**To:** design team
**Subject:** kick-off, arc-welding robot

Small fabrication shops weld frames and brackets in short runs and can't find enough welders. They need a six-axis robot arm for arc welding, delivered on its own stand, ready to bolt to the floor. Plan for 300 a year.

**Work**
- Payload: 6 kg at the torch mount. The arm also carries 9 kg of welding equipment, including a 3.9 kg wire feeder.
- Reach: at least 1,350 mm from the base's turning axis to the wrist centre. The arm swings through at least 300 degrees, and the torch tilts at least 90 degrees either way from straight.
- Speed: 150 degrees a second or more on the first three axes, 250 on the last three.
- Repeatability: ±0.1 mm.

**Site**
- Indoors, 5 to 40 °C, with spatter, fume and grinding dust.
- Floor area within 650 mm square. Arm, stand and feeder together under 250 kg.

**It must fit**
- Tool face to ISO 9409-1-50-4-M6. The customers' torch brackets have a 32 mm shank with a 5 mm slot along it.
- The feeder has three M6 threads on a 56 mm circle. Its body is at welding voltage.
- Our cabinet has six 200 V servo drives. Its cables end in size 16B (power) and 10B (signals) connectors.
- The torch's cable comes with the torch and runs outside the arm.

**Safety and service**
- ISO 10218-1 applies. No axis may drop when power fails, and the first three must be stopped mechanically at the ends of travel, even at full speed.
- The robot must know its position after weeks without power, and servicing the back-up must not lose it.

**Our shop**
We are a small machine builder with machining centres, lathes and a sheet-metal shop. We have no gear grinder, and this volume won't carry pressure-casting dies.

# The design

**What loads the arm**

The worst static case is the arm stretched out level with 60 N at the torch mount and 9 kg of equipment at the elbow. I estimate 530 N m at the shoulder (J2) and 165 N m at the elbow (J3), to be confirmed on the first arm. The base axis (J1) drives against inertia only, though its bearing carries the whole arm's tilt. Overruns at full speed load the stops, and spatter decides what must be covered.

**Reach without a straight elbow**

The shoulder sits 150 mm ahead of J1, the lower arm is 614 mm long, and the wrist centre lies 740 mm forward of J3 and 200 mm above it. Full reach is 150 + 614 + √(740² + 200²) = 1,531 mm. At the required 1,350 mm the elbow is still bent by 60 degrees, so the torch can pass there without the arm going straight, where control is poor.

A parallelogram would let the J3 motor sit low, but it adds links and bearings and limits the backward swing. The 3 kg motor at the elbow costs J2 only 3 × 9.81 × 0.614 = 18 N m, so I put it there. The lower arm hangs on one side of the turret, and the forearm comes back over the centre line.

**Three large joints**

J1 to J3 use cycloidal reducers whose own main bearings carry the links. On J2 and J3 the motor is coaxial.

- J1: 1.5 kW, 118 to 1, 490 N m rated and 1,225 peak. With an estimated 90 kg m² at full reach, that gives 14 rad/s² and full speed in about 0.2 s.
- J2: 1.5 kW, 121 to 1, 690 N m against 530.
- J3: 750 W, 126 to 1, 240 N m against 165.

At 170, 170 and 200 degrees a second the motors run at about 3,350, 3,430 and 4,200 rpm, within their 3,600, 3,600 and 5,000.

A coaxial J1 motor would block the cables' best path. It therefore stands beside a hollow reducer and drives it through 22 and 62 teeth of module 2. We can't grind flanks, so both gears run as hobbed and hardened, each thinned by 0.08 mm. The play is 0.16 mm at a 62 mm radius; divided by 42, the 43 to 1 reducer's ratio as seen from the turning turret, and taken to 1,531 mm, that is 0.09 mm at the wrist, or about ±0.05.

**A wrist without bevel gears**

Three motors at the elbow, driving through nested shafts and bevel gears, would make a slim forearm. They need matched, finely finished gears that we can't make. I use strain-wave units and bring each motor close to its joint; the price is leads through moving joints.

- J4 (roll): 400 W beside the axis, a 1.5 to 1 belt and a hollow 50 to 1 unit, so that leads pass through the middle. 50 N m rated.
- J5 (bend): 200 W across the forearm, 213 mm behind the wrist, a 1 to 1 belt and 100 to 1. 24 N m rated.
- J6 (twist): 100 W inside the wrist, 50 to 1. 11 N m rated.

The clamp's outer face is 165 mm from J5, so a payload centred on it asks 60 × 0.165 = 9.9 N m there and the wrist itself about 4 more. A torch's centre lies further out: J5's 24 N m allow it about 160 mm beyond that face, and J6's 11 N m allow 180 mm off its axis. At 340, 300 and 600 degrees a second the motors turn at 4,250, 5,000 and 5,000 rpm of their 6,000.

The J4 bearing is the tight one. It may take 580 N m of tilt, and I estimate 545 with J1, J2 and J3 at peak torque in the worst pose.

**Iron below, aluminium above**

Base, turret and lower arm are ductile iron; elbow, forearm, wrist and forearm covers are A356, the first three heat treated to T6. Iron is more than twice as stiff for the same outline, and J2 has torque to spare for it. Beyond the elbow every kilogram loads two joints, so aluminium wins.

All are sand castings, which need only patterns at 300 a year. They get 1.2 degrees of draft, 3 mm of stock on most machined faces, and cores for the cable rooms. Welded links would need many more joints and jigs. The stand is simple enough to weld: 100 mm box legs in S235 under a top faced to 22 mm after welding, because welding pulls it out of flat. A full-speed stop of J2, about 60 kN at 0.13 m from its axis, puts 7,800 / (2 × 0.26) = 15 kN on each of two base bolts; an M16 at 200 N m clamps with 70 kN.

Flat covers and motor plates are laser cut. Flanges, tubes and bushes are turned.

**A feeder at welding voltage**

The feeder stands behind the elbow on a 12 mm phenolic plate, which insulates it from an aluminium shelf. The shelf is notched round a stop lug, which leaves 56 mm of width. With 88 N at 260 mm the stress there is 23 N m / 1,344 mm³ = 17 MPa.

**Stopping a runaway axis**

J1 has a steel pin that meets a lug on the base, J2 two urethane buffers, J3 a sleeved bush. I estimate 30, 60 and 27 kN in a full-speed overrun. Stops that survived this unmarked would be much larger, so the pin bends and the urethane crushes, and they are then renewed. Every motor has a spring-applied brake.

**Leads through five joints**

The harness lies in a loop in the base and rises through J1: 170 degrees over 1,100 mm, or 155 degrees a metre. Through open windows spatter would burn it, so the base's sides are cast shut and a 2 mm sheet closes the window in its front, which together cost 1.1 kg. A 34 mm conduit takes all but the J1 and J2 leads past the shoulder and up inside the lower arm. The wrist's leads pass through J4 with 1,070 mm free for 190 degrees, and those of J6 lie in a spiral round J5. Two connectors behind the J4 belt let a new belt pass.

Absolute encoders keep their count from a battery in the base. A small board is to have a second socket, so that a fresh pack can be plugged in before the old one comes out; the model shows only the bare board so far.

**Building and servicing it**

1. Weld the stand; face and drill its top.
2. Join base, J1 reducer and turret on a stand that turns them over, then bolt them down.
3. Fit the J1 and J2 drives, the lower arm, and the elbow with its J3 drive.
4. Screw the J4 unit to the forearm on the bench, fix both from inside the elbow, then add the J4 motor, its belt and the guard.
5. Fit the wrist, its drives and the torch clamp.
6. Plug in the leads, grease, close the covers, add the feeder and set the zero marks.

The large reducers have grease plugs, and both belts are tensioned by sliding motor plates.

**Check against the brief**

- Payload and equipment: to be tested. Joint torques suffice by estimate, but the J4 bearing has only 6% in hand with the payload centred on the clamp's face. A torch centred further out may need gentler acceleration.
- Reach: met, 1,531 mm. Swing: met, 340 degrees. Tilt: met, 105 up and 130 down.
- Speed: the gearing and the motors' top speeds give 170, 170, 200, 340, 300 and 600 degrees a second. All six motors then run above their rated speed, so the torque left for lifting in short moves is to be tested.
- Repeatability: to be tested. Encoders sit on the motors only, so gear play and wind-up go unseen.
- Floor area: met, 580 mm square.
- Mass: 216 kg by estimate; to be weighed.
- Tool face, torch shank, feeder and connectors: met. The power connector has two of 40 poles spare. Three tapped M6 seats on the elbow and forearm take hangers for the torch's cable.
- Holding without power: to be tested. All six motors have brakes, but those of J4 and J5 hold through belts.
- Stops: missed. The first three axes have them, with parts to renew after a full-speed hit, but such a hit may harm the arm. J3's stop then brakes with about 27 kN × 0.12 m = 3.2 kN m, five times the joint's peak torque, which may overload the J4 bearing that carries the forearm and the torch. J2's stop, at 60 kN × 0.13 m = 7.8 kN m, reaches four times its joint's peak and may do the same. Before release both joints need longer, softer buffers, which may cost some of their travel. To stay at J3's peak of 610 N m, or 5.1 kN at the stop, its 80 J need at least 16 mm of give, and the sleeve's wall is 6 mm thick. The buffers' stroke and the room for them, what J1's stop puts on that bearing, and whether J1's own main bearing stands the tilt from J2's stop, have to be worked out.
- ISO 10218-1 and 5 to 40 °C: to be tested together with the cabinet.
- Position memory: met for weeks without power, as 5,200 mAh at 0.2 mA last about three years. Battery changes stay open until the board's second socket and its diodes are drawn and a change has been tried. Unplugging an encoder lead, as for a new J4 belt, can lose the count, and any axis that lost it is then set again on its zero mark.
- Spatter: missed. The belts, the J5 and J6 motors, the harness in the base and, from the elbow on, the wrist leads are covered. The J1 to J4 motors' plugs, the leads to them and to the feeder, all leads between harness and conduit on the turret and the hanging conduit are exposed, and burnt insulation can lay 200 V bare. Before release the motor plugs and the turret's leads need sheet covers, whose shape round the motors and clear of the moving arm has to be worked out, and the conduit and the other bare leads spatter-proof sleeves, which make them stiffer to bend; to be tested. The model doesn't have these covers and sleeves yet, nor the longer, softer buffers for J2 and J3: it still has the stops described above.
- Fume and grinding dust: not shown. The cable tube through J1 is open at the top, the base is open underneath through a 190 mm hole above the open stand, and no protection class is set for the motors. The tube needs a seal round the harness, the hole a cover plate, and the motors a class to be ordered by.
- Gears and castings: within the shop's limits. Not costed.

design.py (build123d, millimetres) builds the pieces and their assembly, and ends with product, the parts list, where each made piece names the folder of its shop programs. Its other words: bodies: what moves as one, the first standing still; joins: how the copies of a body hold; joints: a tree, each at 0 in the pose drawn; couples: gears, screws, belts and cables; cables: drawn only; order: each copy with the way it comes from, and how far; show: about six seconds of the product at work; stands: false if it is held, hung or bolted down; mounted: what a wall, door or bench holds; yearly: how many are made in a year; spec: the ratings, loads, sizes and flows of such a product; drives: what moves each axis; tools: tool points with their payload; unit: two parts of one bought reducer or screw. Part 1 of 5:

FILE: design.py
import math
from functools import cache
from typing import NamedTuple

from build123d import *


# ---------------------------------------------------------------- axes and pose
PEDESTAL_H = 205
SHOULDER_X, SHOULDER_Z = 150, 460
LOWER_ARM = 614
ELBOW_RISE = 200
FOREARM = 740
BASE_TURN = 5
WRIST_DOWN = 85  # J5

DRAFT = 1.2
STOCK = 3  # on the machined faces of castings
LEAD = 0.8  # lead-in chamfer of seats
EDGE_BREAK = 0.3  # the programs chamfer the cut edges that a hand meets
FIT = 0.03  # a pilot's play in its H7 seat
X, Y, Z = Vector(1, 0, 0), Vector(0, 1, 0), Vector(0, 0, 1)
UP = (Align.CENTER, Align.CENTER, Align.MIN)
DOWN = (Align.CENTER, Align.CENTER, Align.MAX)

# ISO 4762, by thread: pitch, clearance hole, head, key, counterbore
METRIC = {3: (0.5, 3.4, 5.5, 2.5, 6), 4: (0.7, 4.5, 7, 3, 8), 5: (0.8, 5.5, 8.5, 4, 10), 6: (1, 6.6, 10, 5, 11),
          8: (1.25, 9, 13, 6, 15), 10: (1.5, 11, 16, 8, 18), 12: (1.75, 13.5, 18, 10, 20), 16: (2, 18, 24, 14, 26)}
TAP_DRILL = {3: 2.5, 4: 3.3, 5: 4.2, 6: 5, 8: 6.8, 10: 8.5, 12: 10.2, 16: 14}
DRILL_POINT = math.tan(math.radians(20))  # 140 degree drills


class Screws(NamedTuple):
    """Socket screws whose heads bear at spots and look along out. grip: what they clamp; sink: counterbore; wall: a wall that is tapped right through."""
    m: int
    length: float
    spots: list
    out: Vector
    grip: float
    sink: float = 0
    wall: float = 0

    @property
    def tap_depth(self):
        pitch = METRIC[self.m][0]
        return self.wall + 2.5 * pitch if self.wall else self.length - self.grip + 2 * pitch

    @property
    def drill_depth(self):
        return self.tap_depth + 2 * METRIC[self.m][0]

    def seen_from(self, origin):
        return self._replace(spots=[p - Vector(origin) for p in self.spots])


class Seat(NamedTuple):
    """A machined round seat with its mouth at at. lead: chamfer; over: how far the cut reaches above the mouth."""
    at: Vector
    out: Vector
    d: float
    depth: float
    lead: float = 0
    over: float = 0


class Notch(NamedTuple):
    """One half of an axis's zero mark, in the face at at and open toward way: at zero a gauge pin lies in both halves."""
    at: Vector
    out: Vector
    way: Vector
    depth: float


class Servo(NamedTuple):
    """AC servo with brake and absolute encoder: face on z = 0, shaft along +z, plugs toward +x."""
    title: str
    side: float
    length: float
    flange: float
    pilot: float
    pilot_h: float
    circle: float
    m: int
    shaft: float
    shaft_l: float
    key: float
    cap: float
    cap_l: float
    plug: float
    grams: float


class Cycloid(NamedTuple):
    """Two-stage cycloidal reducer with its own main bearings: output face on z = 0, looking up."""
    title: str
    flange: float
    flange_t: float
    seat: float
    body: float
    length: float
    case_circle: float
    case_n: int
    case_m: int
    output: float
    output_circle: float
    output_angles: tuple
    output_m: int
    dowel_angle: float
    oring: float
    grams: float


class Wave(NamedTuple):
    """Hollow strain-wave unit with a crossed roller bearing: a face of its fixed part lies on z = 0, the output looks up."""
    flange: float
    flange_t: float
    circle: float
    m: int
    body: float
    depth: float
    rise: float
    tail: float
    bore: float
    shaft: float
    output: float
    output_circle: float
    input: float
    input_circle: float
    input_m: int
    cam: float


def polar(radius, angle):
    return radius * math.cos(math.radians(angle)), radius * math.sin(math.radians(angle))


def facing(at, out, turn=0):
    """The plane at a point that looks along out; its x is the piece's x, or y if it looks along x."""
    plane = Plane(Vector(at), x_dir=Y if abs(out.X) > 0.9 else X, z_dir=out)
    return Plane(plane.location * Rot(0, 0, turn))


def on_plane(plane, points):
    return [plane.from_local_coords((u, v, 0)) for u, v in points]


def on_circle(plane, diameter, angles):
    return on_plane(plane, [polar(diameter / 2, a) for a in angles])


def spaced(count, start=0):
    return tuple(start + 360 * k / count for k in range(count))


def oblong(u, v, u0=0, v0=0):
    return [(u0 + a * u / 2, v0 + b * v / 2) for a, b in ((1, 1), (-1, 1), (-1, -1), (1, -1))]


def ring_of(leads):
    """The holes (u, v, diameter) of a grommet for leads of these diameters."""
    return [(*polar(GROMMET_RING, angle), d) for angle, d in zip(spaced(len(leads)), leads)]


def belt_centres(teeth, n1, n2):
    """The distance between two pulleys that a belt of so many teeth spans."""
    free, step = BELT_PITCH * (teeth - (n1 + n2) / 2), BELT_PITCH * (n1 - n2) / (2 * math.pi)
    return (free + math.sqrt(free ** 2 - 8 * step ** 2)) / 4


# ---------------------------------------------------------------- bought drives
SERVO_130 = Servo("AC servo motor 130 frame, 200 V 1.5 kW, 7.2 N m at 2000 rpm, 21 N m peak, 3600 rpm at most, 24 V brake, 17 bit absolute encoder, oil seal", 130, 150, 12, 110, 6, 145, 8, 22, 45, 6, 86, 32, 26, 7400)
SERVO_80 = Servo("AC servo motor 80 frame, 200 V 750 W, 2.4 N m at 3000 rpm, 7.2 N m peak, 5000 rpm at most, 24 V brake, 17 bit absolute encoder, oil seal", 80, 125, 8, 70, 3, 90, 5, 19, 35, 6, 60, 24, 16, 3000)
SERVO_60L = Servo("AC servo motor 60 frame, 200 V 400 W, 1.3 N m at 3000 rpm, 3.8 N m peak, 6000 rpm at most, 24 V brake, 17 bit absolute encoder", 60, 135, 7, 50, 3, 70, 4, 14, 30, 5, 54, 22, 12, 1700)
SERVO_60 = Servo("AC servo motor 60 frame, 200 V 200 W, 0.64 N m at 3000 rpm, 1.9 N m peak, 6000 rpm at most, 24 V brake, 17 bit absolute encoder", 60, 112, 7, 50, 3, 70, 4, 14, 30, 5, 54, 22, 12, 1300)
SERVO_40 = Servo("AC servo motor 40 frame, 200 V 100 W, 0.32 N m at 3000 rpm, 0.95 N m peak, 6000 rpm at most, 24 V brake, 17 bit absolute encoder, flying leads", 40, 98, 5, 30, 2.5, 46, 3, 8, 25, 3, 38, 18, 8, 600)
J1_RATIO, J2_RATIO, J3_RATIO, J4_RATIO, J5_RATIO, J6_RATIO = 43, 121, 126, 50, 100, 50
J1_GEAR = Cycloid("hollow cycloidal reducer, flange 222, 43 to 1, 490 N m, bore 46, output face grooved for its O-ring", 222, 16, 30, 190, 70, 207, 12, 8, 174, 156, tuple(165 + 30 * k for k in range(11)), 10, 0, 138, 13500)
J2_GEAR = Cycloid("cycloidal reducer with input gear, flange 190, 121 to 1, 784 N m, pilot and output face grooved for their O-rings", 190, 16, 54, 160, 62, 175, 16, 8, 134, 104, spaced(12, 15), 10, 90, 80, 9300)
J3_GEAR = Cycloid("cycloidal reducer with input gear, flange 145, 126 to 1, 245 N m, pilot and output face grooved for their O-rings", 145, 12, 44, 118, 54, 132, 12, 6, 100, 76, spaced(9, 10), 8, 110, 56, 4200)
WAVE_32 = Wave(147, 24, 100, 5, 115, 8, 42, 16, 36, 45, 147, 132, 54, 45, 4, 5)
WAVE_32_PILOT, WAVE_32_RACE, WAVE_32_THREAD = 85, 104, 10
WAVE_17 = Wave(84, 7, 74, 3, 64, 28.5, 20, 35.5, 19, 24, 54, 40, 32, 25.5, 3, -14)
WAVE_ANGLES = spaced(12, 15)
INPUT_ANGLES = spaced(6, 30)
DRAW_BOLT, DRAW_THREAD = Screws(6, 35, [Vector(0, 0, -13)], Z, 22, 7), 16  # draws the input gear of J2 or J3 onto the end of its motor's shaft
ORING_CORD, ORING_GROOVE_W, ORING_GROOVE_H = 2, 2.8, 1.55
MOTOR_RECESS = SERVO_130.pilot + 5.4  # in the turret, for the O-ring round the pilot of the J1 or J2 motor: squeezed 22%, filled 75%
J3_RING, J3_CORD, J3_GROOVE_W, J3_GROOVE_H = 73, 1.5, 2, 1.15  # the J3 motor's pilot is short, so its O-ring lies in a groove of the elbow's face: squeezed 23%, filled 77%
CASE_RING_IN, CASE_RING_UNDER = 3.5, 3  # O-ring on a reducer's pilot: from the flange, and its bore under the pilot's size
BELT_PITCH, BELT_BACK, BELT_LAND, PULLEY_FLANGE = 3, 0.8, 0.4, 1  # HTD 3M
DOWEL, DOWEL_L = 6, 16
PLUG_THREAD, PLUG_L, PLUG_HEAD, PLUG_SPOT = 10, 8, 14, 18  # DIN 908 M10x1
CONDUIT, FITTING_THREAD, FITTING_D, FITTING_L, FITTING_BORE = 34, 36, 45, 40, 30
FITTING_HOLE, FITTING_TAIL = FITTING_THREAD + 0.5, 20
FITTING_COLLAR, FITTING_BEND, FITTING_SOCKET, FITTING_TILT = 8, 24, 34, 5  # the turret's 90 degree fitting looks rearward, inboard of the lower arm
INSERT_L = 14  # grips and seals the leads where they enter the elbow
INSERT_HOLES = [(0, 0, 7), *[(*polar(10, angle), d) for angle, d in zip(spaced(8, 202.5), (5, 6, 5, 5, 5, 6, 5, 4.5))]]  # u, v, diameter
CLIP_T, CLIP_W, CLIP_REACH = 1.5, 12, 30
HARNESS = 30  # the braided sleeve on the leads that pass through J1
GROMMET_HOLE, GROMMET_RING = 32, 9.5  # slit grommets with a hole for each lead
NOTCH_W, NOTCH_L, ZERO_PIN = 5, 15, 6  # zero marks
EYE_M, EYE_L, EYE_SPOT = 12, 20.5, 32  # seats for DIN 580 M12 eye bolts, which are taken out after lifting
HANGER_M, HANGER_L = 6, 10  # tapped seats for the hangers of the torch's cable, which runs outside the arm and comes with the torch

# ---------------------------------------------------------------- pedestal
TOP_W, TOP_T, TOP_HOLE, LIFT_PITCH = 440, 22, 200, 400  # the top is faced after welding
LEG_W, LEG_WALL, LEG_R, LEG_PITCH = 100, 5, 8, 280
FOOT_W, FOOT_T, FOOT_R, FOOT_PITCH, ANCHOR_HOLE, ANCHOR_OUT = 210, 10, 15, 370, 18, 65
LEG_L = PEDESTAL_H - TOP_T - FOOT_T
RAIL_W, RAIL_H, RAIL_WALL, RAIL_R, RAIL_Z = 50, 100, 3, 5, 90
RAIL_L = LEG_PITCH - LEG_W
RAIL_VENT = 20  # in the middle of its outer wall

# ---------------------------------------------------------------- base: origin in its mounting face
BASE_W, BASE_R, BASE_T, BASE_H = 300, 22, 24, 275
RELIEF_L, RELIEF_IN, RELIEF_H, RELIEF_R = 150, 7, 5, 9  # under the foot's edges, between its corner pads
COLUMN_W, COLUMN_R, COLUMN_WALL, COLUMN_TOP = 234, 30, 10, 26
BASE_OPENING = 190
BOLT_PITCH, BOLT_SPOT, BOLT_SINK = 260, 32, 4
BOLT_WASHER = (17, 30, 3)  # ISO 7089 M16, 300 HV, on a spot face. At 200 N m a bolt pulls with 70 kN and its washer presses with 155 MPa
FRONT_WINDOW = [(-62, 50, 12), (72, 50, 12), (72, 244, 45), (-62, 244, 45)]  # y, z, corner
WINDOW_COVER, WINDOW_COVER_T = (162, 218, 6, 5, 123), 2  # keeps spatter off the harness: width, height, corner, middle
WINDOW_PLANE = facing((COLUMN_W / 2, 0, BASE_T), X.rotate(Axis.Y, -DRAFT))  # the column's drafted front; its v runs upward
WINDOW_SCREWS = Screws(4, 8, on_plane(WINDOW_PLANE.offset(WINDOW_COVER_T), oblong(149, 190, 5, 123) + [(79.5, 123), (-69.5, 123)]), WINDOW_PLANE.z_dir, WINDOW_COVER_T, wall=COLUMN_WALL)
PAD_X, PAD_W, PAD_TOP, PAD_FOOT = -120, 170, 232, 30  # connector pad
PANEL_W, PANEL_H, PANEL_T, PANEL_Z, PANEL_WINDOW = 164, 184, 5, 134, (134, 156)
PANEL = facing((PAD_X - PANEL_T, 0, PANEL_Z), -X)  # its v runs downward
SOCKET_AT, SOCKET_SPANS = [(33, 29), (-33, 29)], (103, 83)  # size 16B for power and 10B for the encoders, by the span of their screws
SOCKET_W, SOCKET_H, SOCKET_ACROSS, SOCKET_CUT_W, SOCKET_LEVERS, SOCKET_TAIL = 43, 29, 32, 35, 57, 12
SOCKET_CUTS = (82, 66)
BOX_W, BOX_H, BOX_DEPTH, BOX_T, BOX_SEAM, BOX_POSTS = 128, 146, 50, 2, 0.3, [(0, 63), (0, -19)]  # shuts in the wiring behind the plate
BOX_LID = PANEL.offset(-PANEL_T - BOX_DEPTH - BOX_T)
BOX_LEADS = [ring_of((9, 5, 6, 7, 6, 9, 5)), ring_of((6, 5, 5, 6, 5, 4.5))]
BOARD_W, BOARD_H, BOARD_T, BOARD_AT, BOARD_PITCH, BOARD_LIFT = 64, 40, 1.6, (-28, -46), (56, 32), 8
BATTERY_HEADER, ENCODER_HEADER, HEADER_PITCH = (-16, 4), (15, -3), 2.5  # their plus pins on the board
BATTERY_SIZE, BATTERY_AT, BATTERY_PITCH = (54, 32, 17), (33, -46), 40
BOLT_SEATS = [Seat(p, Z, BOLT_SPOT, 0, over=BOLT_SINK + 1) for p in on_plane(Plane.XY.offset(BASE_T - BOLT_SINK), oblong(BOLT_PITCH, BOLT_PITCH))]
BASE_BOLTS = Screws(16, 45, [s.at + Z * BOLT_WASHER[2] for s in BOLT_SEATS], Z, BASE_T - BOLT_SINK + BOLT_WASHER[2], wall=TOP_T)
BASE_DOWEL, BASE_DOWEL_L, BASE_DOWELS = 12, 28, [(0, 134), (0, -134)]  # a round pin and a diamond pin
DOWEL_SHANKS = (BASE_DOWEL, 8)  # the diamond pin stands on its shoulder
PANEL_SCREWS = Screws(5, 12, on_plane(PANEL, oblong(148, 168) + [(74, 0), (-74, 0)]), -X, PANEL_T)
SOCKET_SCREWS = Screws(4, 8, on_plane(PANEL.offset(4), [p for at, span in zip(SOCKET_AT, SOCKET_SPANS) for p in oblong(SOCKET_ACROSS, span, *at)]), -X, 4, wall=PANEL_T)
BATTERY_SCREWS = Screws(3, 6, on_plane(PANEL.offset(-PANEL_T - 3), [(BATTERY_AT[0], BATTERY_AT[1] + s * BATTERY_PITCH / 2) for s in (1, -1)]), X, 3, wall=PANEL_T)
BOARD_POSTS = oblong(*BOARD_PITCH, *BOARD_AT)
BOARD_SCREWS = Screws(3, 6, on_plane(PANEL.offset(-PANEL_T - BOARD_LIFT - BOARD_T), BOARD_POSTS), X, BOARD_T)
EARTH_SCREW, EARTH_LUG_TURN = Screws(5, 6, on_plane(PANEL.offset(-PANEL_T - 1), [(-33, -21)]), X, 1, wall=PANEL_T), 152
BAR_SIZE, BAR_AT, BAR_FIXING, BAR_WAYS, BAR_PITCH, BAR_HOLE, BAR_HOLE_Z = (9, 70, 11), (0, 22), 62, 8, 6.5, 4.5, 6  # earth bar between the sockets
BAR_TERMINALS = [(k - (BAR_WAYS - 1) / 2) * BAR_PITCH for k in range(BAR_WAYS)]
BAR_SCREWS = Screws(4, 16, on_plane(PANEL.offset(-PANEL_T - BAR_SIZE[2]), [(BAR_AT[0], BAR_AT[1] + s * BAR_FIXING / 2) for s in (1, -1)]), X, BAR_SIZE[2], wall=PANEL_T)
BOX_SCREWS = Screws(4, 8, on_plane(BOX_LID, BOX_POSTS), X, BOX_T)
J1_FACE = BASE_H + J1_GEAR.seat
J1_PLANE = facing((0, 0, J1_FACE), Z)
J1_LAND = Seat(Vector(0, 0, BASE_H), Z, J1_GEAR.flange + 4, 0, over=STOCK + 0.5)
J1_SEAT = Seat(J1_LAND.at, Z, J1_GEAR.body, COLUMN_TOP + 4, LEAD)
J1_CASE_SCREWS = Screws(8, 30, on_circle(J1_PLANE.offset(J1_GEAR.flange_t - J1_GEAR.seat), J1_GEAR.case_circle, spaced(J1_GEAR.case_n, 15)), Z, J1_GEAR.flange_t)
# J1 stop: a pin in the turret meets a lug on the base. At full speed and reach the pin bends at its socket's mouth, takes the 400 J
# in 30 degrees at about 30 kN, and is then renewed
STOP_RADIUS, STOP_ANGLE, STOP_LUG, STOP_LUG_AT, STOP_LUG_H = 134, 135, (28, 17), 130, 13
PIN_D, PIN_PRESS, PIN_TIP, PIN_TIP_L, PIN_LOW, PIN_SLEEVE = 22, 0.05, 18, 13, BASE_H + STOCK + 2, 24
PIN_ROOM, PIN_FREE, PIN_SOCKET = 36, 15, 30
J1_ZERO = polar(STOP_RADIUS, 45)  # at zero a gauge pin drops through the deck into the base

# ---------------------------------------------------------------- turret: same origin as the base
DECK_LOW, DECK_TOP, GEARBOX_TOP = J1_FACE - 3, J1_FACE + 27, J1_FACE + 50
J2_SEAT_Y, TURRET_PARTING = -114, -42
DECK = [(146, -111, 14), (148, TURRET_PARTING, 0), (144, 100, 8), (30, 118, 40), (-62, 158, 30), (-142, 74, 30), (-145, TURRET_PARTING, 0), (-143, -62, 20), (-70, -111, 40)]  # x, y, corner
GEARBOX = [(76, -85, 40), (78, TURRET_PARTING, 0), (76, 20, 30), (-60, 154, 28), (-139, 73, 28), (-142, TURRET_PARTING, 0), (-141, -55, 10), (-70, -85, 30)]
SHOULDER = [(48, 312, 0), (140, 312, 0), (140, 328, 0), (254, 405, 70), (254, 568, 50), (46, 568, 50)]  # x, z, corner
EAR_X, EAR_Z, EAR_R, EAR_T = 5, 450, 33, 12
MODULE, PINION_TEETH, WHEEL_TEETH, BACKLASH, GEAR_W = 2, 22, 62, 0.08, 16  # J1 stage
GEAR_LOW, WHEEL_BORE, SLEEVE_D, SLEEVE_BORE, WHEEL_CIRCLE = J1_FACE + 6, 54, 80, 46, 67
PINION_L, PINION_HUB, PINION_SET = 34, 38, 26
CHAMBER_D, CHAMBER_TOP = 134, GEAR_LOW + GEAR_W + 5
J1_MOTOR_ANGLE = 135
J1_MOTOR = facing((*polar(MODULE * (PINION_TEETH + WHEEL_TEETH) / 2, J1_MOTOR_ANGLE), GEARBOX_TOP), -Z, J1_MOTOR_ANGLE)
MOTOR_PAD = [(p.X, p.Y, 20) for p in on_plane(facing(J1_MOTOR.origin, Z, J1_MOTOR_ANGLE), oblong(170, 200, 17))]  # faced
SLAB_STOCK = 5.8  # at the parting
J1_TUBE_D, J1_TUBE_BORE, J1_TUBE_HEAD, J1_TUBE_HEAD_H, J1_TUBE_L = 45, 38, 49, 3, 125
LINER_BORE, LINER_PLAY, LINER_HEAD, LINER_HEAD_H, LINER_TAIL = 34, 0.3, 41, 4, 4  # an acetal liner hangs by its collar in that tube and covers both its ends
J1_TUBE_FACE = Seat(Vector(0, 0, GEARBOX_TOP), Z, J1_TUBE_D + 5, 0, over=SLAB_STOCK + 1)
# A clip on a rib holds the harness on the axis above the tube
HARNESS_CLIP, HARNESS_RIB = Vector(CLIP_REACH, -HARNESS / 2 - CLIP_T, GEARBOX_TOP + 19), (18, 36)
HARNESS_RIB_FACED = GEARBOX_TOP + SLAB_STOCK + 2
HARNESS_SCREW = Screws(6, 12, [HARNESS_CLIP + Y * CLIP_T], Y, CLIP_T)
SEAL_OD, SEAL_W, SEAL_SEAT, SEAL_NOSE, SEAL_NOSE_L = 62, 8, 8.3, 41.6, 5  # DIN 3760 shaft seal 45 x 62 x 8 on that tube
J1_OUTPUT_SEAT = Seat(Vector(0, 0, DECK_LOW), -Z, J1_GEAR.output, J1_FACE - DECK_LOW, LEAD)
J1_TUBE_SEATS = [Seat(Vector(0, 0, CHAMBER_TOP), -Z, J1_TUBE_HEAD + 4, J1_TUBE_HEAD_H, over=1), Seat(Vector(0, 0, CHAMBER_TOP + J1_TUBE_HEAD_H), -Z, J1_TUBE_D, 28, 0.5)]
J1_MOTOR_SEATS = [Seat(J1_MOTOR.origin, Z, MOTOR_RECESS, ORING_GROOVE_H), Seat(J1_MOTOR.origin - Z * ORING_GROOVE_H, Z, SERVO_130.pilot, SERVO_130.pilot_h + 1 - ORING_GROOVE_H, 0.3),
                  Seat(J1_MOTOR.origin - Z * (SERVO_130.pilot_h + 1), Z, 52, GEARBOX_TOP - GEAR_LOW - SERVO_130.pilot_h + 1)]
J1_MOTOR_SCREWS = Screws(8, 25, on_circle(J1_MOTOR.offset(-SERVO_130.flange), SERVO_130.circle, spaced(4, 45)), Z, SERVO_130.flange)
J1_OUTPUT_SCREWS = Screws(10, 80, on_circle(J1_PLANE.offset(-J1_GEAR.length + 3), J1_GEAR.output_circle, J1_GEAR.output_angles), -Z, J1_GEAR.length - 3)
WHEEL_SCREWS = Screws(5, 20, on_circle(Plane.XY.offset(GEAR_LOW + 10), WHEEL_CIRCLE, INPUT_ANGLES), Z, 10, GEAR_W - 10)
PIN_SPOT = polar(STOP_RADIUS, STOP_ANGLE - 180)
PIN_SEATS = [Seat(Vector(*PIN_SPOT, DECK_LOW), -Z, PIN_ROOM, PIN_FREE), Seat(Vector(*PIN_SPOT, DECK_LOW + PIN_FREE), -Z, PIN_D, PIN_SOCKET, 0.5)]
J2_FACE_Y = J2_SEAT_Y - J2_GEAR.seat
J2_PLANE = facing((SHOULDER_X, J2_FACE_Y, SHOULDER_Z), -Y)
J2_MOTOR = facing((SHOULDER_X, -88, SHOULDER_Z), -Y, 180)
J2_POCKET, J2_PAD = 184, 172  # round the motor
J2_SEATS = [Seat(Vector(SHOULDER_X, J2_SEAT_Y, SHOULDER_Z), -Y, J2_GEAR.body, 10, LEAD), Seat(Vector(SHOULDER_X, J2_SEAT_Y + 10, SHOULDER_Z), -Y, SERVO_130.pilot, 21)]
J2_RECESS = Seat(J2_MOTOR.origin, Y, MOTOR_RECESS, ORING_GROOVE_H)
J2_CASE_SCREWS = Screws(8, 30, on_circle(J2_PLANE.offset(J2_GEAR.flange_t - J2_GEAR.seat), J2_GEAR.case_circle, spaced(J2_GEAR.case_n, 15)), -Y, J2_GEAR.flange_t)
J2_MOTOR_SCREWS = Screws(8, 25, on_circle(J2_MOTOR.offset(-SERVO_130.flange), SERVO_130.circle, spaced(4, 45)), Y, SERVO_130.flange, wall=16)
EAR_HOLE = Seat(Vector(EAR_X, TURRET_PARTING - EAR_T, EAR_Z), -Y, FITTING_HOLE, EAR_T + 1, over=1)
TURRET_PORTS = [(Vector(38, 34, GEARBOX_TOP), Z, 26), (Vector(SHOULDER_X - 6, J2_SEAT_Y + 12, 564), Z, 32)]  # grease: seat, out, depth
J1_DRAIN = [(Vector(49, 0, 3 - J1_GEAR.length), -Z, 40)]  # in the underside of the reducer's carrier, so that fresh grease passes down through its discs
EYE_BOSS, EYE_BOSS_W = (195, -75, 575), 40
TURRET_EYES = [Screws(EYE_M, EYE_L, [Vector(p)], Z, 0, wall=wall)  # the robot is lifted by these three
               for p, wall in ((EYE_BOSS, 0), ((124, 80, DECK_TOP - 3), DECK_TOP - 3 - DECK_LOW), ((-100, -50, GEARBOX_TOP), 0))]
# J2 stops: two buffers on a lug under the hub meet the arm's flanks 2 degrees past its limits
J2_RANGE, J2_OVERRUN = [-90, 155], 2
J2_STOPS = (J2_RANGE[0] - J2_OVERRUN, J2_RANGE[1] + J2_OVERRUN)
J2_LUG_APEX, J2_LUG_END, J2_BUFFER_Y, J2_FACED_FROM = (93, 335), -170, -153, 348
J2_LUG_FACES = [(187, 84, 62, -90), (-58, 42, 19, 90)]  # from the apex: heading, length, where the buffer stands, turn to the face's normal
BUFFER_D, BUFFER_H = 30, 15
J2_BUFFERS = [Screws(8, 12, on_circle(facing((J2_LUG_APEX[0], J2_BUFFER_Y, J2_LUG_APEX[1]), -Y), 2 * far, [heading]),
                     Vector(1, 0, 0).rotate(Axis.Z, -DRAFT).rotate(Axis.Y, -heading - turn), 0) for heading, _, far, turn in J2_LUG_FACES]
DECK_CLIP, DECK_CLIP_BOSS, DECK_CLIP_TILT = Seat(Vector(-130, -86, 318), -Y, 30, 0, over=5), 24, 10  # keeps the conduit inboard of the arm until it is below it
DECK_CLIP_SCREW = Screws(6, 12, [DECK_CLIP.at - Y * CLIP_T], -Y, CLIP_T)
DECK_HOLD_SPOTS = [(-30, -98), (125, 20), (20, 100)]  # the turret is screwed down through them for milling
J2_ZERO_R = 102.5
TURRET_NOTCH = Notch(Vector(SHOULDER_X + J2_ZERO_R, J2_SEAT_Y, SHOULDER_Z), -Y, X, 4)

# ---------------------------------------------------------------- lower arm: origin on J2
ARM_PARTING, ARM_WALL = -166, 7
HUB2_R, HUB2_IN, HUB2_OUT, HUB2_MOUTH, HUB2_FLOOR = 105, -116, -190, 89, -183
HUB3_R, HUB3_IN, HUB3_OUT, HUB3_FLOOR = 86, -108, -147, -143
# z, rear x, front x, x where the chamfer starts, inner y, y where the chamfer ends, outer y
ARM_ROWS = [(10, -101, 101, 60, -120, -178, -192), (50, -106, 95, 46, -120, -184, -220), (100, -112, 85, 34, -123, -192, -236), (170, -117, 75, 25, -131, -196, -239),
            (270, -117, 65, 19, -138, -197, -239), (370, -114, 62, 20, -140, -197, -237), (470, -109, 64, 24, -134, -192, -225), (540, -100, 67, 28, -129, -184, -209), (606, -82, 74, 34, -128, -180, -198)]
ARM_CORNER, ARM_CHAMFER_R = 14, 22
STRIKE_PAD_T, STRIKE_PAD_R, STRIKE_PAD_BLEND = 16, 120, 6
STRIKES = [facing((s.spots[0] + s.out * BUFFER_H - Vector(SHOULDER_X, 0, SHOULDER_Z)).rotate(Axis.Y, -stop), s.out.rotate(Axis.Y, -stop)) for s, stop in zip(J2_BUFFERS, J2_STOPS)]
LIP_AT, LIP_LOOKS = (0, -196, 552), [(0.18, -0.68, 0.72), (0.22, -0.25, 0.94)]  # the slanted upper mouth and its lip
CUP2 = [(0, -161.5), (68.5, -161.5), (69.5, -163), (83, -163, 2), (84, -142, 3), (97, -141, 3), (98, HUB2_IN + 4), (0, HUB2_IN + 4)]  # radius, y
CUP3 = [(0, -124.5), (51.5, -124.5), (52.5, -126), (62, -126, 2), (63, -119), (76, -118, 2), (77, HUB3_IN + 4), (0, HUB3_IN + 4)]
J3_FACE_Y = -130
J2_ARM, J3_ARM = facing((0, J2_FACE_Y, 0), -Y), facing((0, J3_FACE_Y, LOWER_ARM), -Y)
ARM_INNER_SEATS = [Seat(Vector(0, -164, 0), Y, 140, 0, over=3), Seat(Vector(0, -164, 0), Y, J2_GEAR.output, 4, LEAD),
                   Seat(Vector(0, -127, LOWER_ARM), Y, 106, 0, over=3), Seat(Vector(0, -127, LOWER_ARM), Y, J3_GEAR.output, 3, LEAD)]
ARM_OUTER_SEATS = [Seat(Vector(0, HUB2_FLOOR, 0), -Y, 124, 0, over=5), Seat(Vector(0, HUB3_FLOOR, LOWER_ARM), -Y, 94, 0, over=6)]
J2_OUTPUT_SCREWS = Screws(10, 30, on_circle(facing((0, HUB2_FLOOR, 0), -Y), J2_GEAR.output_circle, J2_GEAR.output_angles), -Y, J2_FACE_Y - HUB2_FLOOR)
J3_OUTPUT_SCREWS = Screws(8, 25, on_circle(facing((0, HUB3_FLOOR, LOWER_ARM), -Y), J3_GEAR.output_circle, J3_GEAR.output_angles), -Y, J3_FACE_Y - HUB3_FLOOR)
CLIP_SEATS = [Vector(47, -194, 57), Vector(31, -152, LOWER_ARM - 50)]
CLIP_SCREWS = Screws(6, 10, [p - Y * CLIP_T for p in CLIP_SEATS], -Y, CLIP_T)
HOLD_HOLE, HOLD_SPOTS = 6.6, [(way * x, z) for x, z in ((55, -55), (49, LOWER_ARM + 49)) for way in (1, -1)]  # the arm is screwed down through them for milling
ARM_PORTS = [(Vector(0, HUB2_FLOOR, 0), -Y, 18), (Vector(0, HUB3_FLOOR, LOWER_ARM), -Y, 16)]
STOP_D, STOP_H, STOP_FLOOR, STOP_HEAD_ROOM, STOP_SLEEVE, STOP_BOSS, STOP_SINK, STOP_WALL = 28, 23, 12, 17, 40, 44, 3, 14
STOP_SEATS = [Seat(Vector(37, -128, 492), Y, STOP_BOSS + 4, 0, over=STOCK)]
STOP_SEATS += [Seat(STOP_SEATS[0].at, Y, STOP_D, STOP_SINK, 0.5)]
STOP_SCREW = Screws(10, 25, [STOP_SEATS[0].at + Y * (STOP_FLOOR - STOP_SINK)], Y, STOP_FLOOR, wall=STOP_WALL)
J3_ZERO_R, J3_ZERO_WAY = 83, -X
ARM_NOTCHES = [Notch(Vector(J2_ZERO_R, HUB2_IN, 0), Y, X, 4), Notch(Vector(0, HUB3_IN, LOWER_ARM) + J3_ZERO_WAY * J3_ZERO_R, Y, J3_ZERO_WAY, 4)]

# ---------------------------------------------------------------- elbow: origin on J3
BARREL_R, BARREL_OUT, BARREL_IN = 85, -105, -30
J3_SEAT_Y = J3_FACE_Y + J3_GEAR.seat
CASE_REAR, CASE_FRONT, CASE_LOW, CASE_TOP, CASE_SIDE = 82, 185, 48, 280, -119
CASE_SIDE_VIEW = [(CASE_REAR - STOCK - 2, CASE_LOW, 40), (CASE_FRONT, CASE_LOW, 45), (CASE_FRONT, CASE_TOP, 12), (CASE_REAR - STOCK - 2, CASE_TOP, 4)]  # x, z, corner
CASE_END_VIEW = [(CASE_SIDE - STOCK, 30, 4), (5, 30, 4), (136, 150, 40), (136, 295, 55), (-84, 295, 10), (-100, 256, 3), (CASE_SIDE - STOCK, 254, 3)]  # y, z, corner
CASE_ROOM = [(-109, 76, 26), (30, 76, 30), (128, 156, 34), (128, 270, 34), (-76, 270, 14), (-96, 246, 5), (-109, 245, 4)]  # y, z, corner
CASE_MOUTH = [(-98, 132, 12), (20, 132, 10), (50, 112, 10), (80, 116, 10), (128, 156, 30), (128, 234, 10), (98, 266, 10), (-72, 266, 12), (-98, 236, 10)]
NECK = [(0, 0, BARREL_R), (150, 62, 22), (110, 75, 10)]  # circles: x, z, radius
NECK_POCKET, NECK_FLOOR = [(85, -23, 8), (150, 42, 6), (72, 42, 8)], -94
RING_R, RING_FRONT, J4_SEAT_X, FRONT_WALL_X = 82, 205, 169, 168
J4_BOSS_R, J4_BOSS_X, J4_STEP_X = 68, 155, 180  # the boss inside the case that carries the reducer, and the floor behind the reducer's flange
TOP_RIBS, TOP_RIB_W, TOP_RIB_END, TOP_RIB_H = (96, 168), 20, -110, 283
ZERO_PAD = (26, 38, 90)  # the zero mark's pad on the ring: along x, along z, out to -y
J4_ZERO_R = 80
ELBOW_NOTCHES = [Notch(Y * BARREL_OUT + J3_ZERO_WAY * J3_ZERO_R, -Y, J3_ZERO_WAY, 8), Notch(Vector(RING_FRONT, -J4_ZERO_R, ELBOW_RISE), X, -Y, 8)]
ELBOW_HANGERS = Screws(HANGER_M, HANGER_L, [Vector(x, -96, TOP_RIB_H - 1.8) for x in TOP_RIBS], Z, 0)
SHELF_Z, SHELF_PAD = 90, (-56, 26)
# The lug of J3's rear stop reaches over the lower arm's hub, and takes 16 mm of the sleeve on a flat face. J3's peak torque presses there with 6.8 kN.
# At full speed the 80 J give 27 kN and 55 MPa in the lug's root; the sleeve is then renewed
J3_LUG_X, J3_LUG_Y, J3_LUG_Z, J3_LUG_CLEAR = (-70, -26), (-124, -80), (40, 105), HUB3_R + 4
J3_LUG_GAP = 4  # round it, in the feeder's shelf
SHELF_FACE = [(J3_LUG_X[0] - 10, J3_LUG_Y[1], 0), (J3_LUG_X[1], J3_LUG_Y[1], 0), (J3_LUG_X[1], -130, 0), (SHELF_PAD[1] + 4, -130, 0), (SHELF_PAD[1] + 4, 30, 0), (J3_LUG_X[0] - 10, 30, 0)]  # faced round the lug
J3_PLANE = facing((0, J3_FACE_Y, 0), -Y)
J3_MOTOR = facing((0, -60, 0), -Y, 135)
J3_POCKET, J3_PAD = 124, 110
J3_SEATS = [Seat(Vector(0, BARREL_OUT, 0), -Y, J3_GEAR.flange + 3, J3_SEAT_Y - BARREL_OUT, over=2), Seat(Vector(0, J3_SEAT_Y, 0), -Y, J3_GEAR.body, 12, LEAD), Seat(Vector(0, J3_SEAT_Y + 12, 0), -Y, SERVO_80.pilot, 19)]
J3_CASE_SCREWS = Screws(6, 25, on_circle(J3_PLANE.offset(J3_GEAR.flange_t - J3_GEAR.seat), J3_GEAR.case_circle, spaced(J3_GEAR.case_n, 15)), -Y, J3_GEAR.flange_t)
J3_MOTOR_SCREWS = Screws(5, 20, on_circle(J3_MOTOR.offset(-SERVO_80.flange), SERVO_80.circle, spaced(4, 45)), Y, SERVO_80.flange, wall=14)
J4_BELT_TEETH, J4_BELT_W, J4_WHEEL, J4_PINION = 120, 15, 72, 48
J4_SPAN, J4_BELT_ANGLE = belt_centres(J4_BELT_TEETH, J4_WHEEL, J4_PINION), -12
J4_PLANE = facing((J4_SEAT_X, 0, ELBOW_RISE), X)
J4_FIXED = facing(J4_PLANE.origin, X, J4_BELT_ANGLE)
J4_SEATS = [Seat(Vector(RING_FRONT, 0, ELBOW_RISE), X, WAVE_32.flange + 3, RING_FRONT - J4_STEP_X, LEAD), Seat(Vector(J4_STEP_X, 0, ELBOW_RISE), X, WAVE_32.body + 3, J4_STEP_X - J4_SEAT_X),
            Seat(J4_PLANE.origin, X, WAVE_32_PILOT, J4_SEAT_X - J4_BOSS_X + 2, LEAD)]
J4_CASE_SCREWS = Screws(5, 16, on_circle(J4_FIXED.offset(-8), WAVE_32.circle, WAVE_ANGLES), -X, 8, J4_SEAT_X - J4_BOSS_X - 8)
J4_BELT_X = J4_SEAT_X - WAVE_32.tail - J4_BELT_W / 2 - 1.5
PLATE_T, PLATE_SLOT = 5, 4
J4_MOTOR = facing(on_circle(facing((116, 0, ELBOW_RISE), X), 2 * J4_SPAN, [J4_BELT_ANGLE])[0], X, J4_BELT_ANGLE)
J4_PLATE = [(31, -31, 6), (31, 31, 6), (12, 52, 5), (-26, 52, 5), (-31, 31, 6), (-31, -31, 6), (-26, -52, 5), (12, -52, 5)]
J4_PLATE_HOLES = [(-16, 45), (-16, -45), (3, 45), (3, -45)]
J4_POSTS = [[(-6 + u, 45 * way + v, 8) for u, v in oblong(42, 20)] for way in (1, -1)]  # faced
J4_POSTS_X = J4_MOTOR.origin.X + PLATE_T
J4_PLATE_SCREWS = Screws(5, 16, on_plane(J4_MOTOR, J4_PLATE_HOLES), -X, PLATE_T)
J4_MOTOR_SCREWS = Screws(4, 12, on_circle(J4_MOTOR.offset(-SERVO_60L.flange), SERVO_60L.circle, spaced(4, 45)), -X, SERVO_60L.flange, wall=PLATE_T)
# A folded guard shuts the reducer's pulley and the belt off from the leads. Its grommet grips the wrist's four leads on the axis, just before the tube
BELT_GUARD, BELT_GUARD_SHIFT, BELT_GUARD_POST, POST_THREAD, POST_SPOT = (100, 110, 26), 8, 30, 6, 10
BELT_GUARD_POSTS = Screws(4, POST_THREAD, on_circle(J4_FIXED.offset(J4_BOSS_X + 2 - J4_SEAT_X), WAVE_32.circle, (60, 120, 240, 300)), -X, 0)
BELT_GUARD_X = BELT_GUARD_POSTS.spots[0].X - BELT_GUARD_POST - BOX_T
BELT_GUARD_LID = Plane(J4_FIXED.location * Pos(BELT_GUARD_SHIFT, 0, BELT_GUARD_X - J4_SEAT_X))
BELT_GUARD_SCREWS = Screws(4, 8, [p - X * (BELT_GUARD_POST + BOX_T) for p in BELT_GUARD_POSTS.spots], -X, BOX_T)
ROLL_LEADS = [(4, -4, 6), (-4, 4, 5), (-4, -4, 5), (4, 4, 4.5)]  # y, z, diameter: power and encoder of J5, then of J6
SIDE_COVER_T, GLAND_AT = 6, (122, 205)
SIDE_COVER = [(78, 106, 30), (108, 52, 24), (181, 52, 42), (181, 256, 6), (34, 254, 6), (38, 180, 30)]  # x, z, corner
SIDE_WINDOW = [(100, 100, 14), (164, 100, 14), (164, 232, 14), (92, 232, 14)]
SIDE_COVER_SCREWS = Screws(4, 14, on_plane(facing((0, CASE_SIDE - SIDE_COVER_T, 0), -Y), [(92, 241), (173, 241), (174, 165), (170, 92), (100, 88)]), -Y, SIDE_COVER_T)
REAR_COVER_T, REAR_SEAM = 2, 0.8
REAR_COVER = [(-116, 118, 6), (14, 118, 10), (44, 106, 10), (86, 106, 10), (134, 152, 34), (134, 278, 44), (-88, 278, 6), (-98, 252, 4), (-116, 250, 4)]
REAR_COVER_SCREWS = Screws(4, 8, on_plane(facing((CASE_REAR - REAR_COVER_T, 0, 0), X), [(-106, 150), (-106, 232), (-40, 272), (40, 272), (22, 122), (117, 256), (99, 125)]), -X, REAR_COVER_T)
REAR_FACE = [(-150, 115, 20), (10, 115, 0), (40, 100, 20), (170, 100, 20), (170, 310, 20), (-150, 310, 20)]
REAR_GROMMET, REAR_LEADS = (8, 152), ring_of((6, 5, 5, 7, 5))
COLLAR, COLLAR_T, COLLAR_GRIP = (78, 74), 3, 0.3  # a rubber collar on the roll motor shuts the gap in the rear covers
CONNECTOR, CONNECTOR_FOOT = (18, 44, 30), 3  # two of them part the wrist's leads behind the J4 belt, so that a new belt passes over their plugs
CONNECTOR_PLANES = [facing((FRONT_WALL_X, y, 128), -X, 180) for y in (-89, -68)]  # power, encoders; their v runs upward
CONNECTOR_HOLES = [(u, CONNECTOR[1] / 2 + 6) for u in (-4.5, 4.5)]
CONNECTOR_SCREWS = Screws(3, 10, [p for plane in CONNECTOR_PLANES for p in on_plane(plane.offset(CONNECTOR_FOOT), CONNECTOR_HOLES)], -X, CONNECTOR_FOOT)
ELBOW_PORTS = [(Vector(-80, -73, 0), -X, 26)]
SHELF_T, SHELF_X, SHELF_Y = 12, (-235, 72), (-102, -20)
SHELF_SCREWS = Screws(6, 25, on_plane(Plane.XY.offset(SHELF_Z + SHELF_T), oblong(50, 20, -18, -52)), Z, SHELF_T)
MOUNT_T, MOUNT = 12, [(-262, 58, 10), (-190, 58, 10), (-150, 82, 20), (-16, 82, 6), (-16, 170, 6), (-240, 170, 20), (-280, 204, 10), (-352, 204, 15), (-352, 132, 20)]
WASHER_D, WASHER_BORE, WASHER_T = 18, 6.4, 1.6  # ISO 7093 M6
MOUNT_GRIP = MOUNT_T + WASHER_T
MOUNT_SCREWS = Screws(6, 25, [Vector(x, SHELF_Y[1] + MOUNT_GRIP, SHELF_Z + SHELF_T / 2) for x in (-215, -170, -90)], Y, MOUNT_GRIP)
FEEDER_X, FEEDER_Z, FEEDER_R, FEEDER_L = -318, 172, 82, 100
FEEDER_SCREWS = Screws(6, 25, on_circle(facing((FEEDER_X, SHELF_Y[1] + MOUNT_GRIP, FEEDER_Z - 6), Y), 56, spaced(3, 90)), Y, MOUNT_GRIP)
POST_AT = (-128, -62)
POST = [(0, 0), (34, 0), (34, 4), (26, 13), (10, 19), (8, 30), (11, 33), (11, 42), (8, 45), (8, 50), (11, 53), (11, 68), (10, 69), (0, 69)]  # radius, height
POST_EYE, POST_EYE_Z = 8, 61
POST_SCREW = Screws(8, 25, [Vector(*POST_AT, SHELF_Z)], -Z, SHELF_T)

# ---------------------------------------------------------------- forearm: origin at the wrist centre
ROLL_R, ROLL_T, ROLL_PILOT, ROLL_RECESS = 80, 8, 4, WAVE_32.output + 0.1
J4_FACE_X = J4_SEAT_X + WAVE_32.rise - FOREARM
ROOT_X = J4_FACE_X + ROLL_T
J4_TUBE_D, J4_TUBE_BORE, J4_TUBE_HEAD, J4_TUBE_HEAD_H, J4_TUBE_L = 34, 28, 39, 3, 86
J4_OUTPUT_SCREWS = Screws(5, 45, on_circle(facing((J4_FACE_X - WAVE_32.flange_t, 0, 0), X), WAVE_32.output_circle, WAVE_ANGLES), -X, WAVE_32.flange_t + ROLL_T)  # through both flanges into the forearm
ROOT_DOWELS = on_circle(facing((ROOT_X, 0, 0), X), WAVE_32.output_circle, [0, 180])
ROLL_NOTCH = Notch(Vector(-J4_ZERO_R, 0, -ROLL_PILOT), -Z, -X, 4)
BUNDLE, BUNDLE_REACH, BUNDLE_CLIP, BUNDLE_BOSS = 14, 18, Vector(-350, -30, 90), (14, 20)  # a clip under the arch takes the twist of the wrist's leads off their plugs
BUNDLE_SCREW = Screws(4, 10, [BUNDLE_CLIP - Y * CLIP_T], -Y, CLIP_T)
ROOT_CONE = [(80, -521), (80, -508, 2), (74, -503, 4), (71, -474), (69, -472), (66, -444, 6), (59, -436, 8), (57, -415, 4), (54, -411, 4), (46.5, -356, 4), (43.5, -352, 4), (37.5, -297, 4), (35, -293, 4), (31, -255), (28, -200), (16, -160)]  # radius, x
ROOT_ROOM = [(52, -560), (52, -498, 4), (62, -490, 6), (58, -452), (49, -420), (38, -358), (30, -302), (24, -262)]
WRIST_R, FORE_WALL, NEAR_RIM, FAR_RIM, FORK_GAP, FORK_X = 58, 6, -85, 64, 52, -135
ARCH = [(-458, 16, 12), (-400, -596, -600), (-130, 170, 195), (-92, -112, -80), (0, 0, WRIST_R), (-325, -497, 600), (-438, 70, 32)]  # circles: x, z, radius (negative: hollow)
NEAR_LID = [(-458, 36, 12), (-420, -576, -600), (-130, 170, 195), (-92, -112, -80), (0, 0, WRIST_R), (-325, -497, 600), (-438, 70, 32)]
LID_SPOTS = [(-456, 36), (-440, 91), (-310, 93), (-130, 70), (-330, 26), (-178, -10), (-68, -25), polar(50, 40), polar(50, -50)]
LID_OUT, LID_WALL, LID_FOOT, LID_EDGE, LID_BOSS, SCALLOP = 101, 4, 7, 8, 8, 10
NEAR_LID_SCREWS = Screws(4, 14, [Vector(x, NEAR_RIM - LID_FOOT, z) for x, z in LID_SPOTS], -Y, LID_FOOT)
FAR_LID_SCREWS = Screws(4, 14, [Vector(x, FAR_RIM + LID_FOOT, z) for x, z in LID_SPOTS], Y, LID_FOOT)
FAR_LID_EAR = (*polar(WRIST_R - 3, 65), 10)  # a round ear on the far cover: x, z, radius
J5_FACE_Y, J5_BOSS_R, J5_BOSS_Y = 28, 50, 32.5
J5_PLANE = facing((0, J5_FACE_Y + WAVE_17.rise, 0), -Y)
J5_SEAT_Y = J5_PLANE.origin.Y - WAVE_17.flange_t
J5_SEATS = [Seat(Vector(0, FAR_RIM, 0), Y, WAVE_17.flange + 2, FAR_RIM - J5_SEAT_Y, LEAD), Seat(Vector(0, J5_SEAT_Y, 0), Y, WAVE_17.body, 10, 0.5)]
J5_CASE_SCREWS = Screws(3, 14, on_circle(J5_PLANE, WAVE_17.circle, WAVE_ANGLES), Y, WAVE_17.flange_t, wall=J5_SEAT_Y - J5_BOSS_Y)
J5_BELT_TEETH, J5_BELT_W, J5_WHEEL, J5_PINION = 188, 9, 44, 44
J5_SPAN, J5_BELT_ANGLE = belt_centres(J5_BELT_TEETH, J5_WHEEL, J5_PINION), 170
J5_BELT_Y = J5_PLANE.origin.Y + WAVE_17.tail + J5_BELT_W / 2 + 1.5
J5_MOTOR = facing(on_circle(facing((0, FAR_RIM, 0), -Y), 2 * J5_SPAN, [J5_BELT_ANGLE])[0], Y, -J5_BELT_ANGLE)
J5_PLATE = [(62, -29, 5), (62, 29, 5), (-52, 29, 5), (-52, -29, 5)]
J5_PLATE_HOLES, J5_OPENING = [(53, 20), (53, -20), (-42, 20), (-42, -20)], (80, 63)
J5_PLATE_SCREWS = Screws(4, 14, on_plane(J5_MOTOR.offset(PLATE_T), J5_PLATE_HOLES), Y, PLATE_T, wall=FAR_RIM - FORK_GAP)
J5_MOTOR_SCREWS = Screws(4, 12, on_circle(J5_MOTOR.offset(-SERVO_60.flange), SERVO_60.circle, spaced(4, 45)), -Y, SERVO_60.flange, wall=PLATE_T)

BEARING_IN, BEARING_OUT, BEARING_W, BEARING_FLOAT = 40, 52, 7, 0.5  # 6808; the reducer alone locates the wrist, so its outer ring floats
TRUNNION_SEAT_Y, TRUNNION_PILOT, TRUNNION_FLANGE, TRUNNION_T, TRUNNION_BORE, TRUNNION_CIRCLE = -65, 54, 76, 5, 28, 65
TRUNNION_SEATS = [Seat(Vector(0, TRUNNION_SEAT_Y, 0), -Y, TRUNNION_FLANGE + 2, 0, over=5), Seat(Vector(0, TRUNNION_SEAT_Y, 0), -Y, TRUNNION_PILOT, 15, LEAD)]
TRUNNION_SCREWS = Screws(4, 12, on_circle(facing((0, TRUNNION_SEAT_Y - TRUNNION_T, 0), -Y), TRUNNION_CIRCLE, spaced(6)), -Y, TRUNNION_T)
JACKING_HOLES = [(*polar(TRUNNION_CIRCLE / 2, angle), 4) for angle in (30, 210)]  # tapped, to draw the trunnion
FORK_LUG = (-5, 24, 71)  # on the far cheek: x, width, top
FORK_HANGER = Screws(HANGER_M, HANGER_L, [Vector(FORK_LUG[0], (FORK_GAP + FAR_RIM) / 2, FORK_LUG[2] - 1)], Z, 0)
J5_ZERO_R, J5_ZERO_PIN = 53, 4  # with the wrist straight, a gauge pin goes through the near cheek into it
BAY_FLOOR = -FORK_GAP - 8
COUPLING_D, COUPLING_L, COUPLING_PITCH, COUPLING_WALL = 15, 50, 26, 2  # the J6 motor's leads are plugged under the near cover
COUPLING_PLANE = facing((-100, BAY_FLOOR, 34), -Y)
COUPLING_SCREW = Screws(4, 12, [COUPLING_PLANE.offset(4).origin], -Y, 4, wall=-BAY_FLOOR - FORK_GAP)

# ---------------------------------------------------------------- wrist: origin at its centre, the flange toward -z
NECK_W, NECK_RIB_R, EAR_W, WRIST_NEAR, WRIST_FAR, WRIST_TOP = 57, 31.5, 68, -49, 30, 42
WRIST_BARREL = [(0, -50), (29, -50), (37, -58, 6), (38, -72, 3), (49, -76, 4), (49, -111), (0, -114)]  # radius, z
WRIST_ROOM = [(23.5, -34, 4), (23.5, 22, 3), (-23.5, 22, 3), (-23.5, -34, 4)]  # x, y, corner
NECK_FOOT, LEAD_WAY_W, LEAD_WAY_Y = -76, 12, -37  # the J6 motor's power lead slides up a cored channel, 9 mm clear of its outlet, as the drive goes in
J6_SEAT_Z, J6_MOTOR_Z = -109, -60
J6_PLANE = facing((0, 0, J6_SEAT_Z), -Z)
J6_MOTOR = facing((0, 0, J6_MOTOR_Z), -Z, 90)
J6_SEAT = Seat(J6_PLANE.origin, -Z, WAVE_17.body, J6_MOTOR_Z - J6_SEAT_Z + 0.5, 0.5)
WRIST_FAR_SEATS = [Seat(Vector(0, WRIST_FAR, 0), Y, WAVE_17.output, WRIST_FAR - J5_FACE_Y, 0.5), Seat(Vector(0, J5_FACE_Y, 0), Y, 28, 8)]
J5_TUBE_D, J5_TUBE_BORE, J5_TUBE_HEAD, J5_TUBE_HEAD_H, J5_TUBE_L, J5_TUBE_LIP = 26, 22, 49, 4.5, 35.5, 1.5
GRIP_L, GRIP_R, GRIP_LEADS = 8, 6.5, [(115, 5), (-25, 4.5)]  # holds the J6 leads in that tube: angle and diameter of each
BEARING_FLOOR = WRIST_NEAR + BEARING_W + BEARING_FLOAT
J5_TUBE_PLANE = facing((0, BEARING_FLOOR + J5_TUBE_HEAD_H + 0.5, 0), -Y)
WRIST_NEAR_SEATS = [Seat(Vector(0, WRIST_NEAR, 0), -Y, BEARING_OUT, BEARING_FLOOR - WRIST_NEAR, 0.5), Seat(Vector(0, BEARING_FLOOR, 0), -Y, J5_TUBE_HEAD, J5_TUBE_HEAD_H + 0.5),
                    Seat(J5_TUBE_PLANE.origin, -Y, J5_TUBE_HEAD - 2.5, 7), Seat(Vector(0, 20, 0), -Y, 46, 3.5)]
WRIST_ZERO = Vector(0, WRIST_NEAR, -J5_ZERO_R)
J5_OUTPUT_SCREWS = Screws(3, 10, on_circle(facing((0, 23.5, 0), -Y), WAVE_17.output_circle, WAVE_ANGLES), -Y, J5_FACE_Y - 23.5)
CAP_T, CAP = 3, [(27, -48, 5), (27, 30, 5), (-27, 30, 5), (-27, -48, 5)]
CAP_SCREWS = Screws(3, 8, on_plane(Plane.XY.offset(WRIST_TOP + CAP_T), [(20, -43), (-20, -43), (20, 25.5), (-20, 25.5)]), Z, CAP_T)
CUP_D, CUP_BORE, CUP_FLOOR, CUP_CIRCLE, CUP_SPIGOT, CUP_SPIGOT_H = WAVE_17.body - 0.5, 38, 6, 55, 46, 2  # J6 motor cup, centred in the reducer's back
CUP_H = J6_MOTOR_Z - J6_SEAT_Z - WAVE_17.depth
CUP_SCREWS = Screws(3, 20, on_circle(Plane.XY.offset(J6_MOTOR_Z - 5), CUP_CIRCLE, spaced(4, 30)), Z, CUP_H - 5, 5)
J6_MOTOR_SCREWS = Screws(3, 10, on_circle(J6_MOTOR.offset(-SERVO_40.flange), SERVO_40.circle, spaced(4, 45)), Z, SERVO_40.flange)
HUB_T, HUB_L, HUB_COLLAR, HUB_COLLAR_L, HUB_SET, CUP_KEY_HOLE = 3, 14, 18, 6, -6, 4  # J6 coupling hub; its set screw is reached through the cup
HUB_SCREWS = Screws(3, 8, on_circle(J6_PLANE.offset(-WAVE_17.tail - HUB_T), WAVE_17.input_circle, INPUT_ANGLES), Z, HUB_T)
GUARD_D, GUARD_L, GUARD_SEAT = 96, 23, 16
J6_CASE_SCREWS = Screws(3, 25, on_circle(J6_PLANE.offset(GUARD_SEAT), WAVE_17.circle, WAVE_ANGLES), -Z, GUARD_SEAT, GUARD_L - GUARD_SEAT)
J6_FACE_Z = J6_SEAT_Z - WAVE_17.rise
FLANGE_D, FLANGE_NECK, FLANGE_T = 80, 62, 15
FLANGE_PILOT, FLANGE_PILOT_H, FLANGE_RECESS, FLANGE_RECESS_H, FLANGE_CIRCLE, FLANGE_PIN = 63, 6, 31.5, 6, 50, 6  # tool face ISO 9409-1-50-4-M6
TOOL_Z = J6_FACE_Z - FLANGE_T
TOOL_ANGLES = spaced(4, 45)
J6_OUTPUT_SCREWS = Screws(3, 12, on_circle(J6_PLANE.offset(WAVE_17.rise + 6.5), WAVE_17.output_circle, [a for a in WAVE_ANGLES if a not in TOOL_ANGLES]), -Z, 6.5, FLANGE_T - 6.5)
J6_ZERO_R = 39
GUARD_NOTCH, FLANGE_NOTCH = Notch(Vector(J6_ZERO_R, 0, GUARD_L), Z, X, 2), Notch(Vector(J6_ZERO_R, 0, FLANGE_T - FLANGE_PILOT_H), Z, X, 5.3)
CLAMP_D, CLAMP_H, CLAMP_BORE, CLAMP_SKIRT, LUG_W, LUG_REACH, LUG_H, LUG_ANGLE = 72, 21, 32, 5.5, 22, 50, 13, 22.5  # it takes the slotted shank of a torch's bracket
CLAMP_SCREWS = Screws(6, 20, on_circle(Plane.XY.offset(TOOL_Z - 11), FLANGE_CIRCLE, TOOL_ANGLES), -Z, 11, CLAMP_H - 11)
FLANGE_PIN_AT, FLANGE_PIN_L = (-FLANGE_CIRCLE / 2, 0), 12
KEY_D, KEY_L, KEY_IN = 5, 20, 3
CLAMP_SET_FROM = 30
PULLEY_HUB, PULLEY_HUB_L, PULLEY_SINK = 26, 7, 4
J4_WHEEL_PLANE, J5_WHEEL_PLANE = Plane(J4_PLANE.location * Pos(0, 0, -WAVE_32.tail) * Rot(180, 0, 0)), Plane(J5_PLANE.location * Pos(0, 0, -WAVE_17.tail) * Rot(180, 0, 0))
J4_WHEEL_SCREWS = Screws(4, 20, on_circle(J4_WHEEL_PLANE.offset(J4_BELT_W + 3 - PULLEY_SINK), WAVE_32.input_circle, INPUT_ANGLES), -X, J4_BELT_W + 3 - PULLEY_SINK)
J5_WHEEL_SCREWS = Screws(3, 12, on_circle(J5_WHEEL_PLANE.offset(J5_BELT_W + 3 - PULLEY_SINK), WAVE_17.input_circle, INPUT_ANGLES), Y, J5_BELT_W + 3 - PULLEY_SINK)


# ---------------------------------------------------------------- features
def wrap(circles, inset=0.0, plane=Plane.XY):
    """The face inside a string that runs anticlockwise round circles (u, v, radius); a negative radius is a hollow."""
    circles = [(u, v, r - inset) for u, v, r in circles]
    pairs = list(zip(circles, circles[1:] + circles[:1]))
    ways = [math.atan2(b[1] - a[1], b[0] - a[0]) + math.asin((a[2] - b[2]) / math.dist(a[:2], b[:2])) for a, b in pairs]
    edges = []
    for k, (a, b) in enumerate(pairs):
        def touch(c, way):
            return plane.from_local_coords((c[0] + c[2] * math.sin(way), c[1] - c[2] * math.cos(way), 0))
        if a[2]:
            turn = math.copysign((math.copysign(1, a[2]) * (ways[k] - ways[k - 1])) % math.tau, a[2])
            edges.append(Edge.make_three_point_arc(*(touch(a, ways[k - 1] + f * turn) for f in (0, 0.5, 1))))
        edges.append(Edge.make_line(touch(a, ways[k]), touch(b, ways[k])))
    return Face(Wire(edges))


def corner_circles(corners):
    circles = []
    for a, b, c in zip(corners[-1:] + corners[:-1], corners, corners[1:] + corners[:1]):
        back, on = Vector(a[0] - b[0], a[1] - b[1]).normalized(), Vector(c[0] - b[0], c[1] - b[1]).normalized()
        centre = Vector(b[:2]) + (back + on).normalized() * (b[2] / math.sin(math.radians(back.get_angle(on)) / 2))
        circles.append((centre.X, centre.Y, math.copysign(b[2], on.cross(back).Z)))
    return circles


def rounded(corners, plane=Plane.XY, inset=0.0):
    """The face inside anticlockwise corners (u, v, radius)."""
    return wrap(corner_circles(corners), inset, plane)


def panel(width, height, radius, u=0, v=0):
    return [(*p, radius) for p in oblong(width, height, u, v)]


def side(y):
    """The plane of side views, x across and z up."""
    return Plane.XZ.offset(-y)
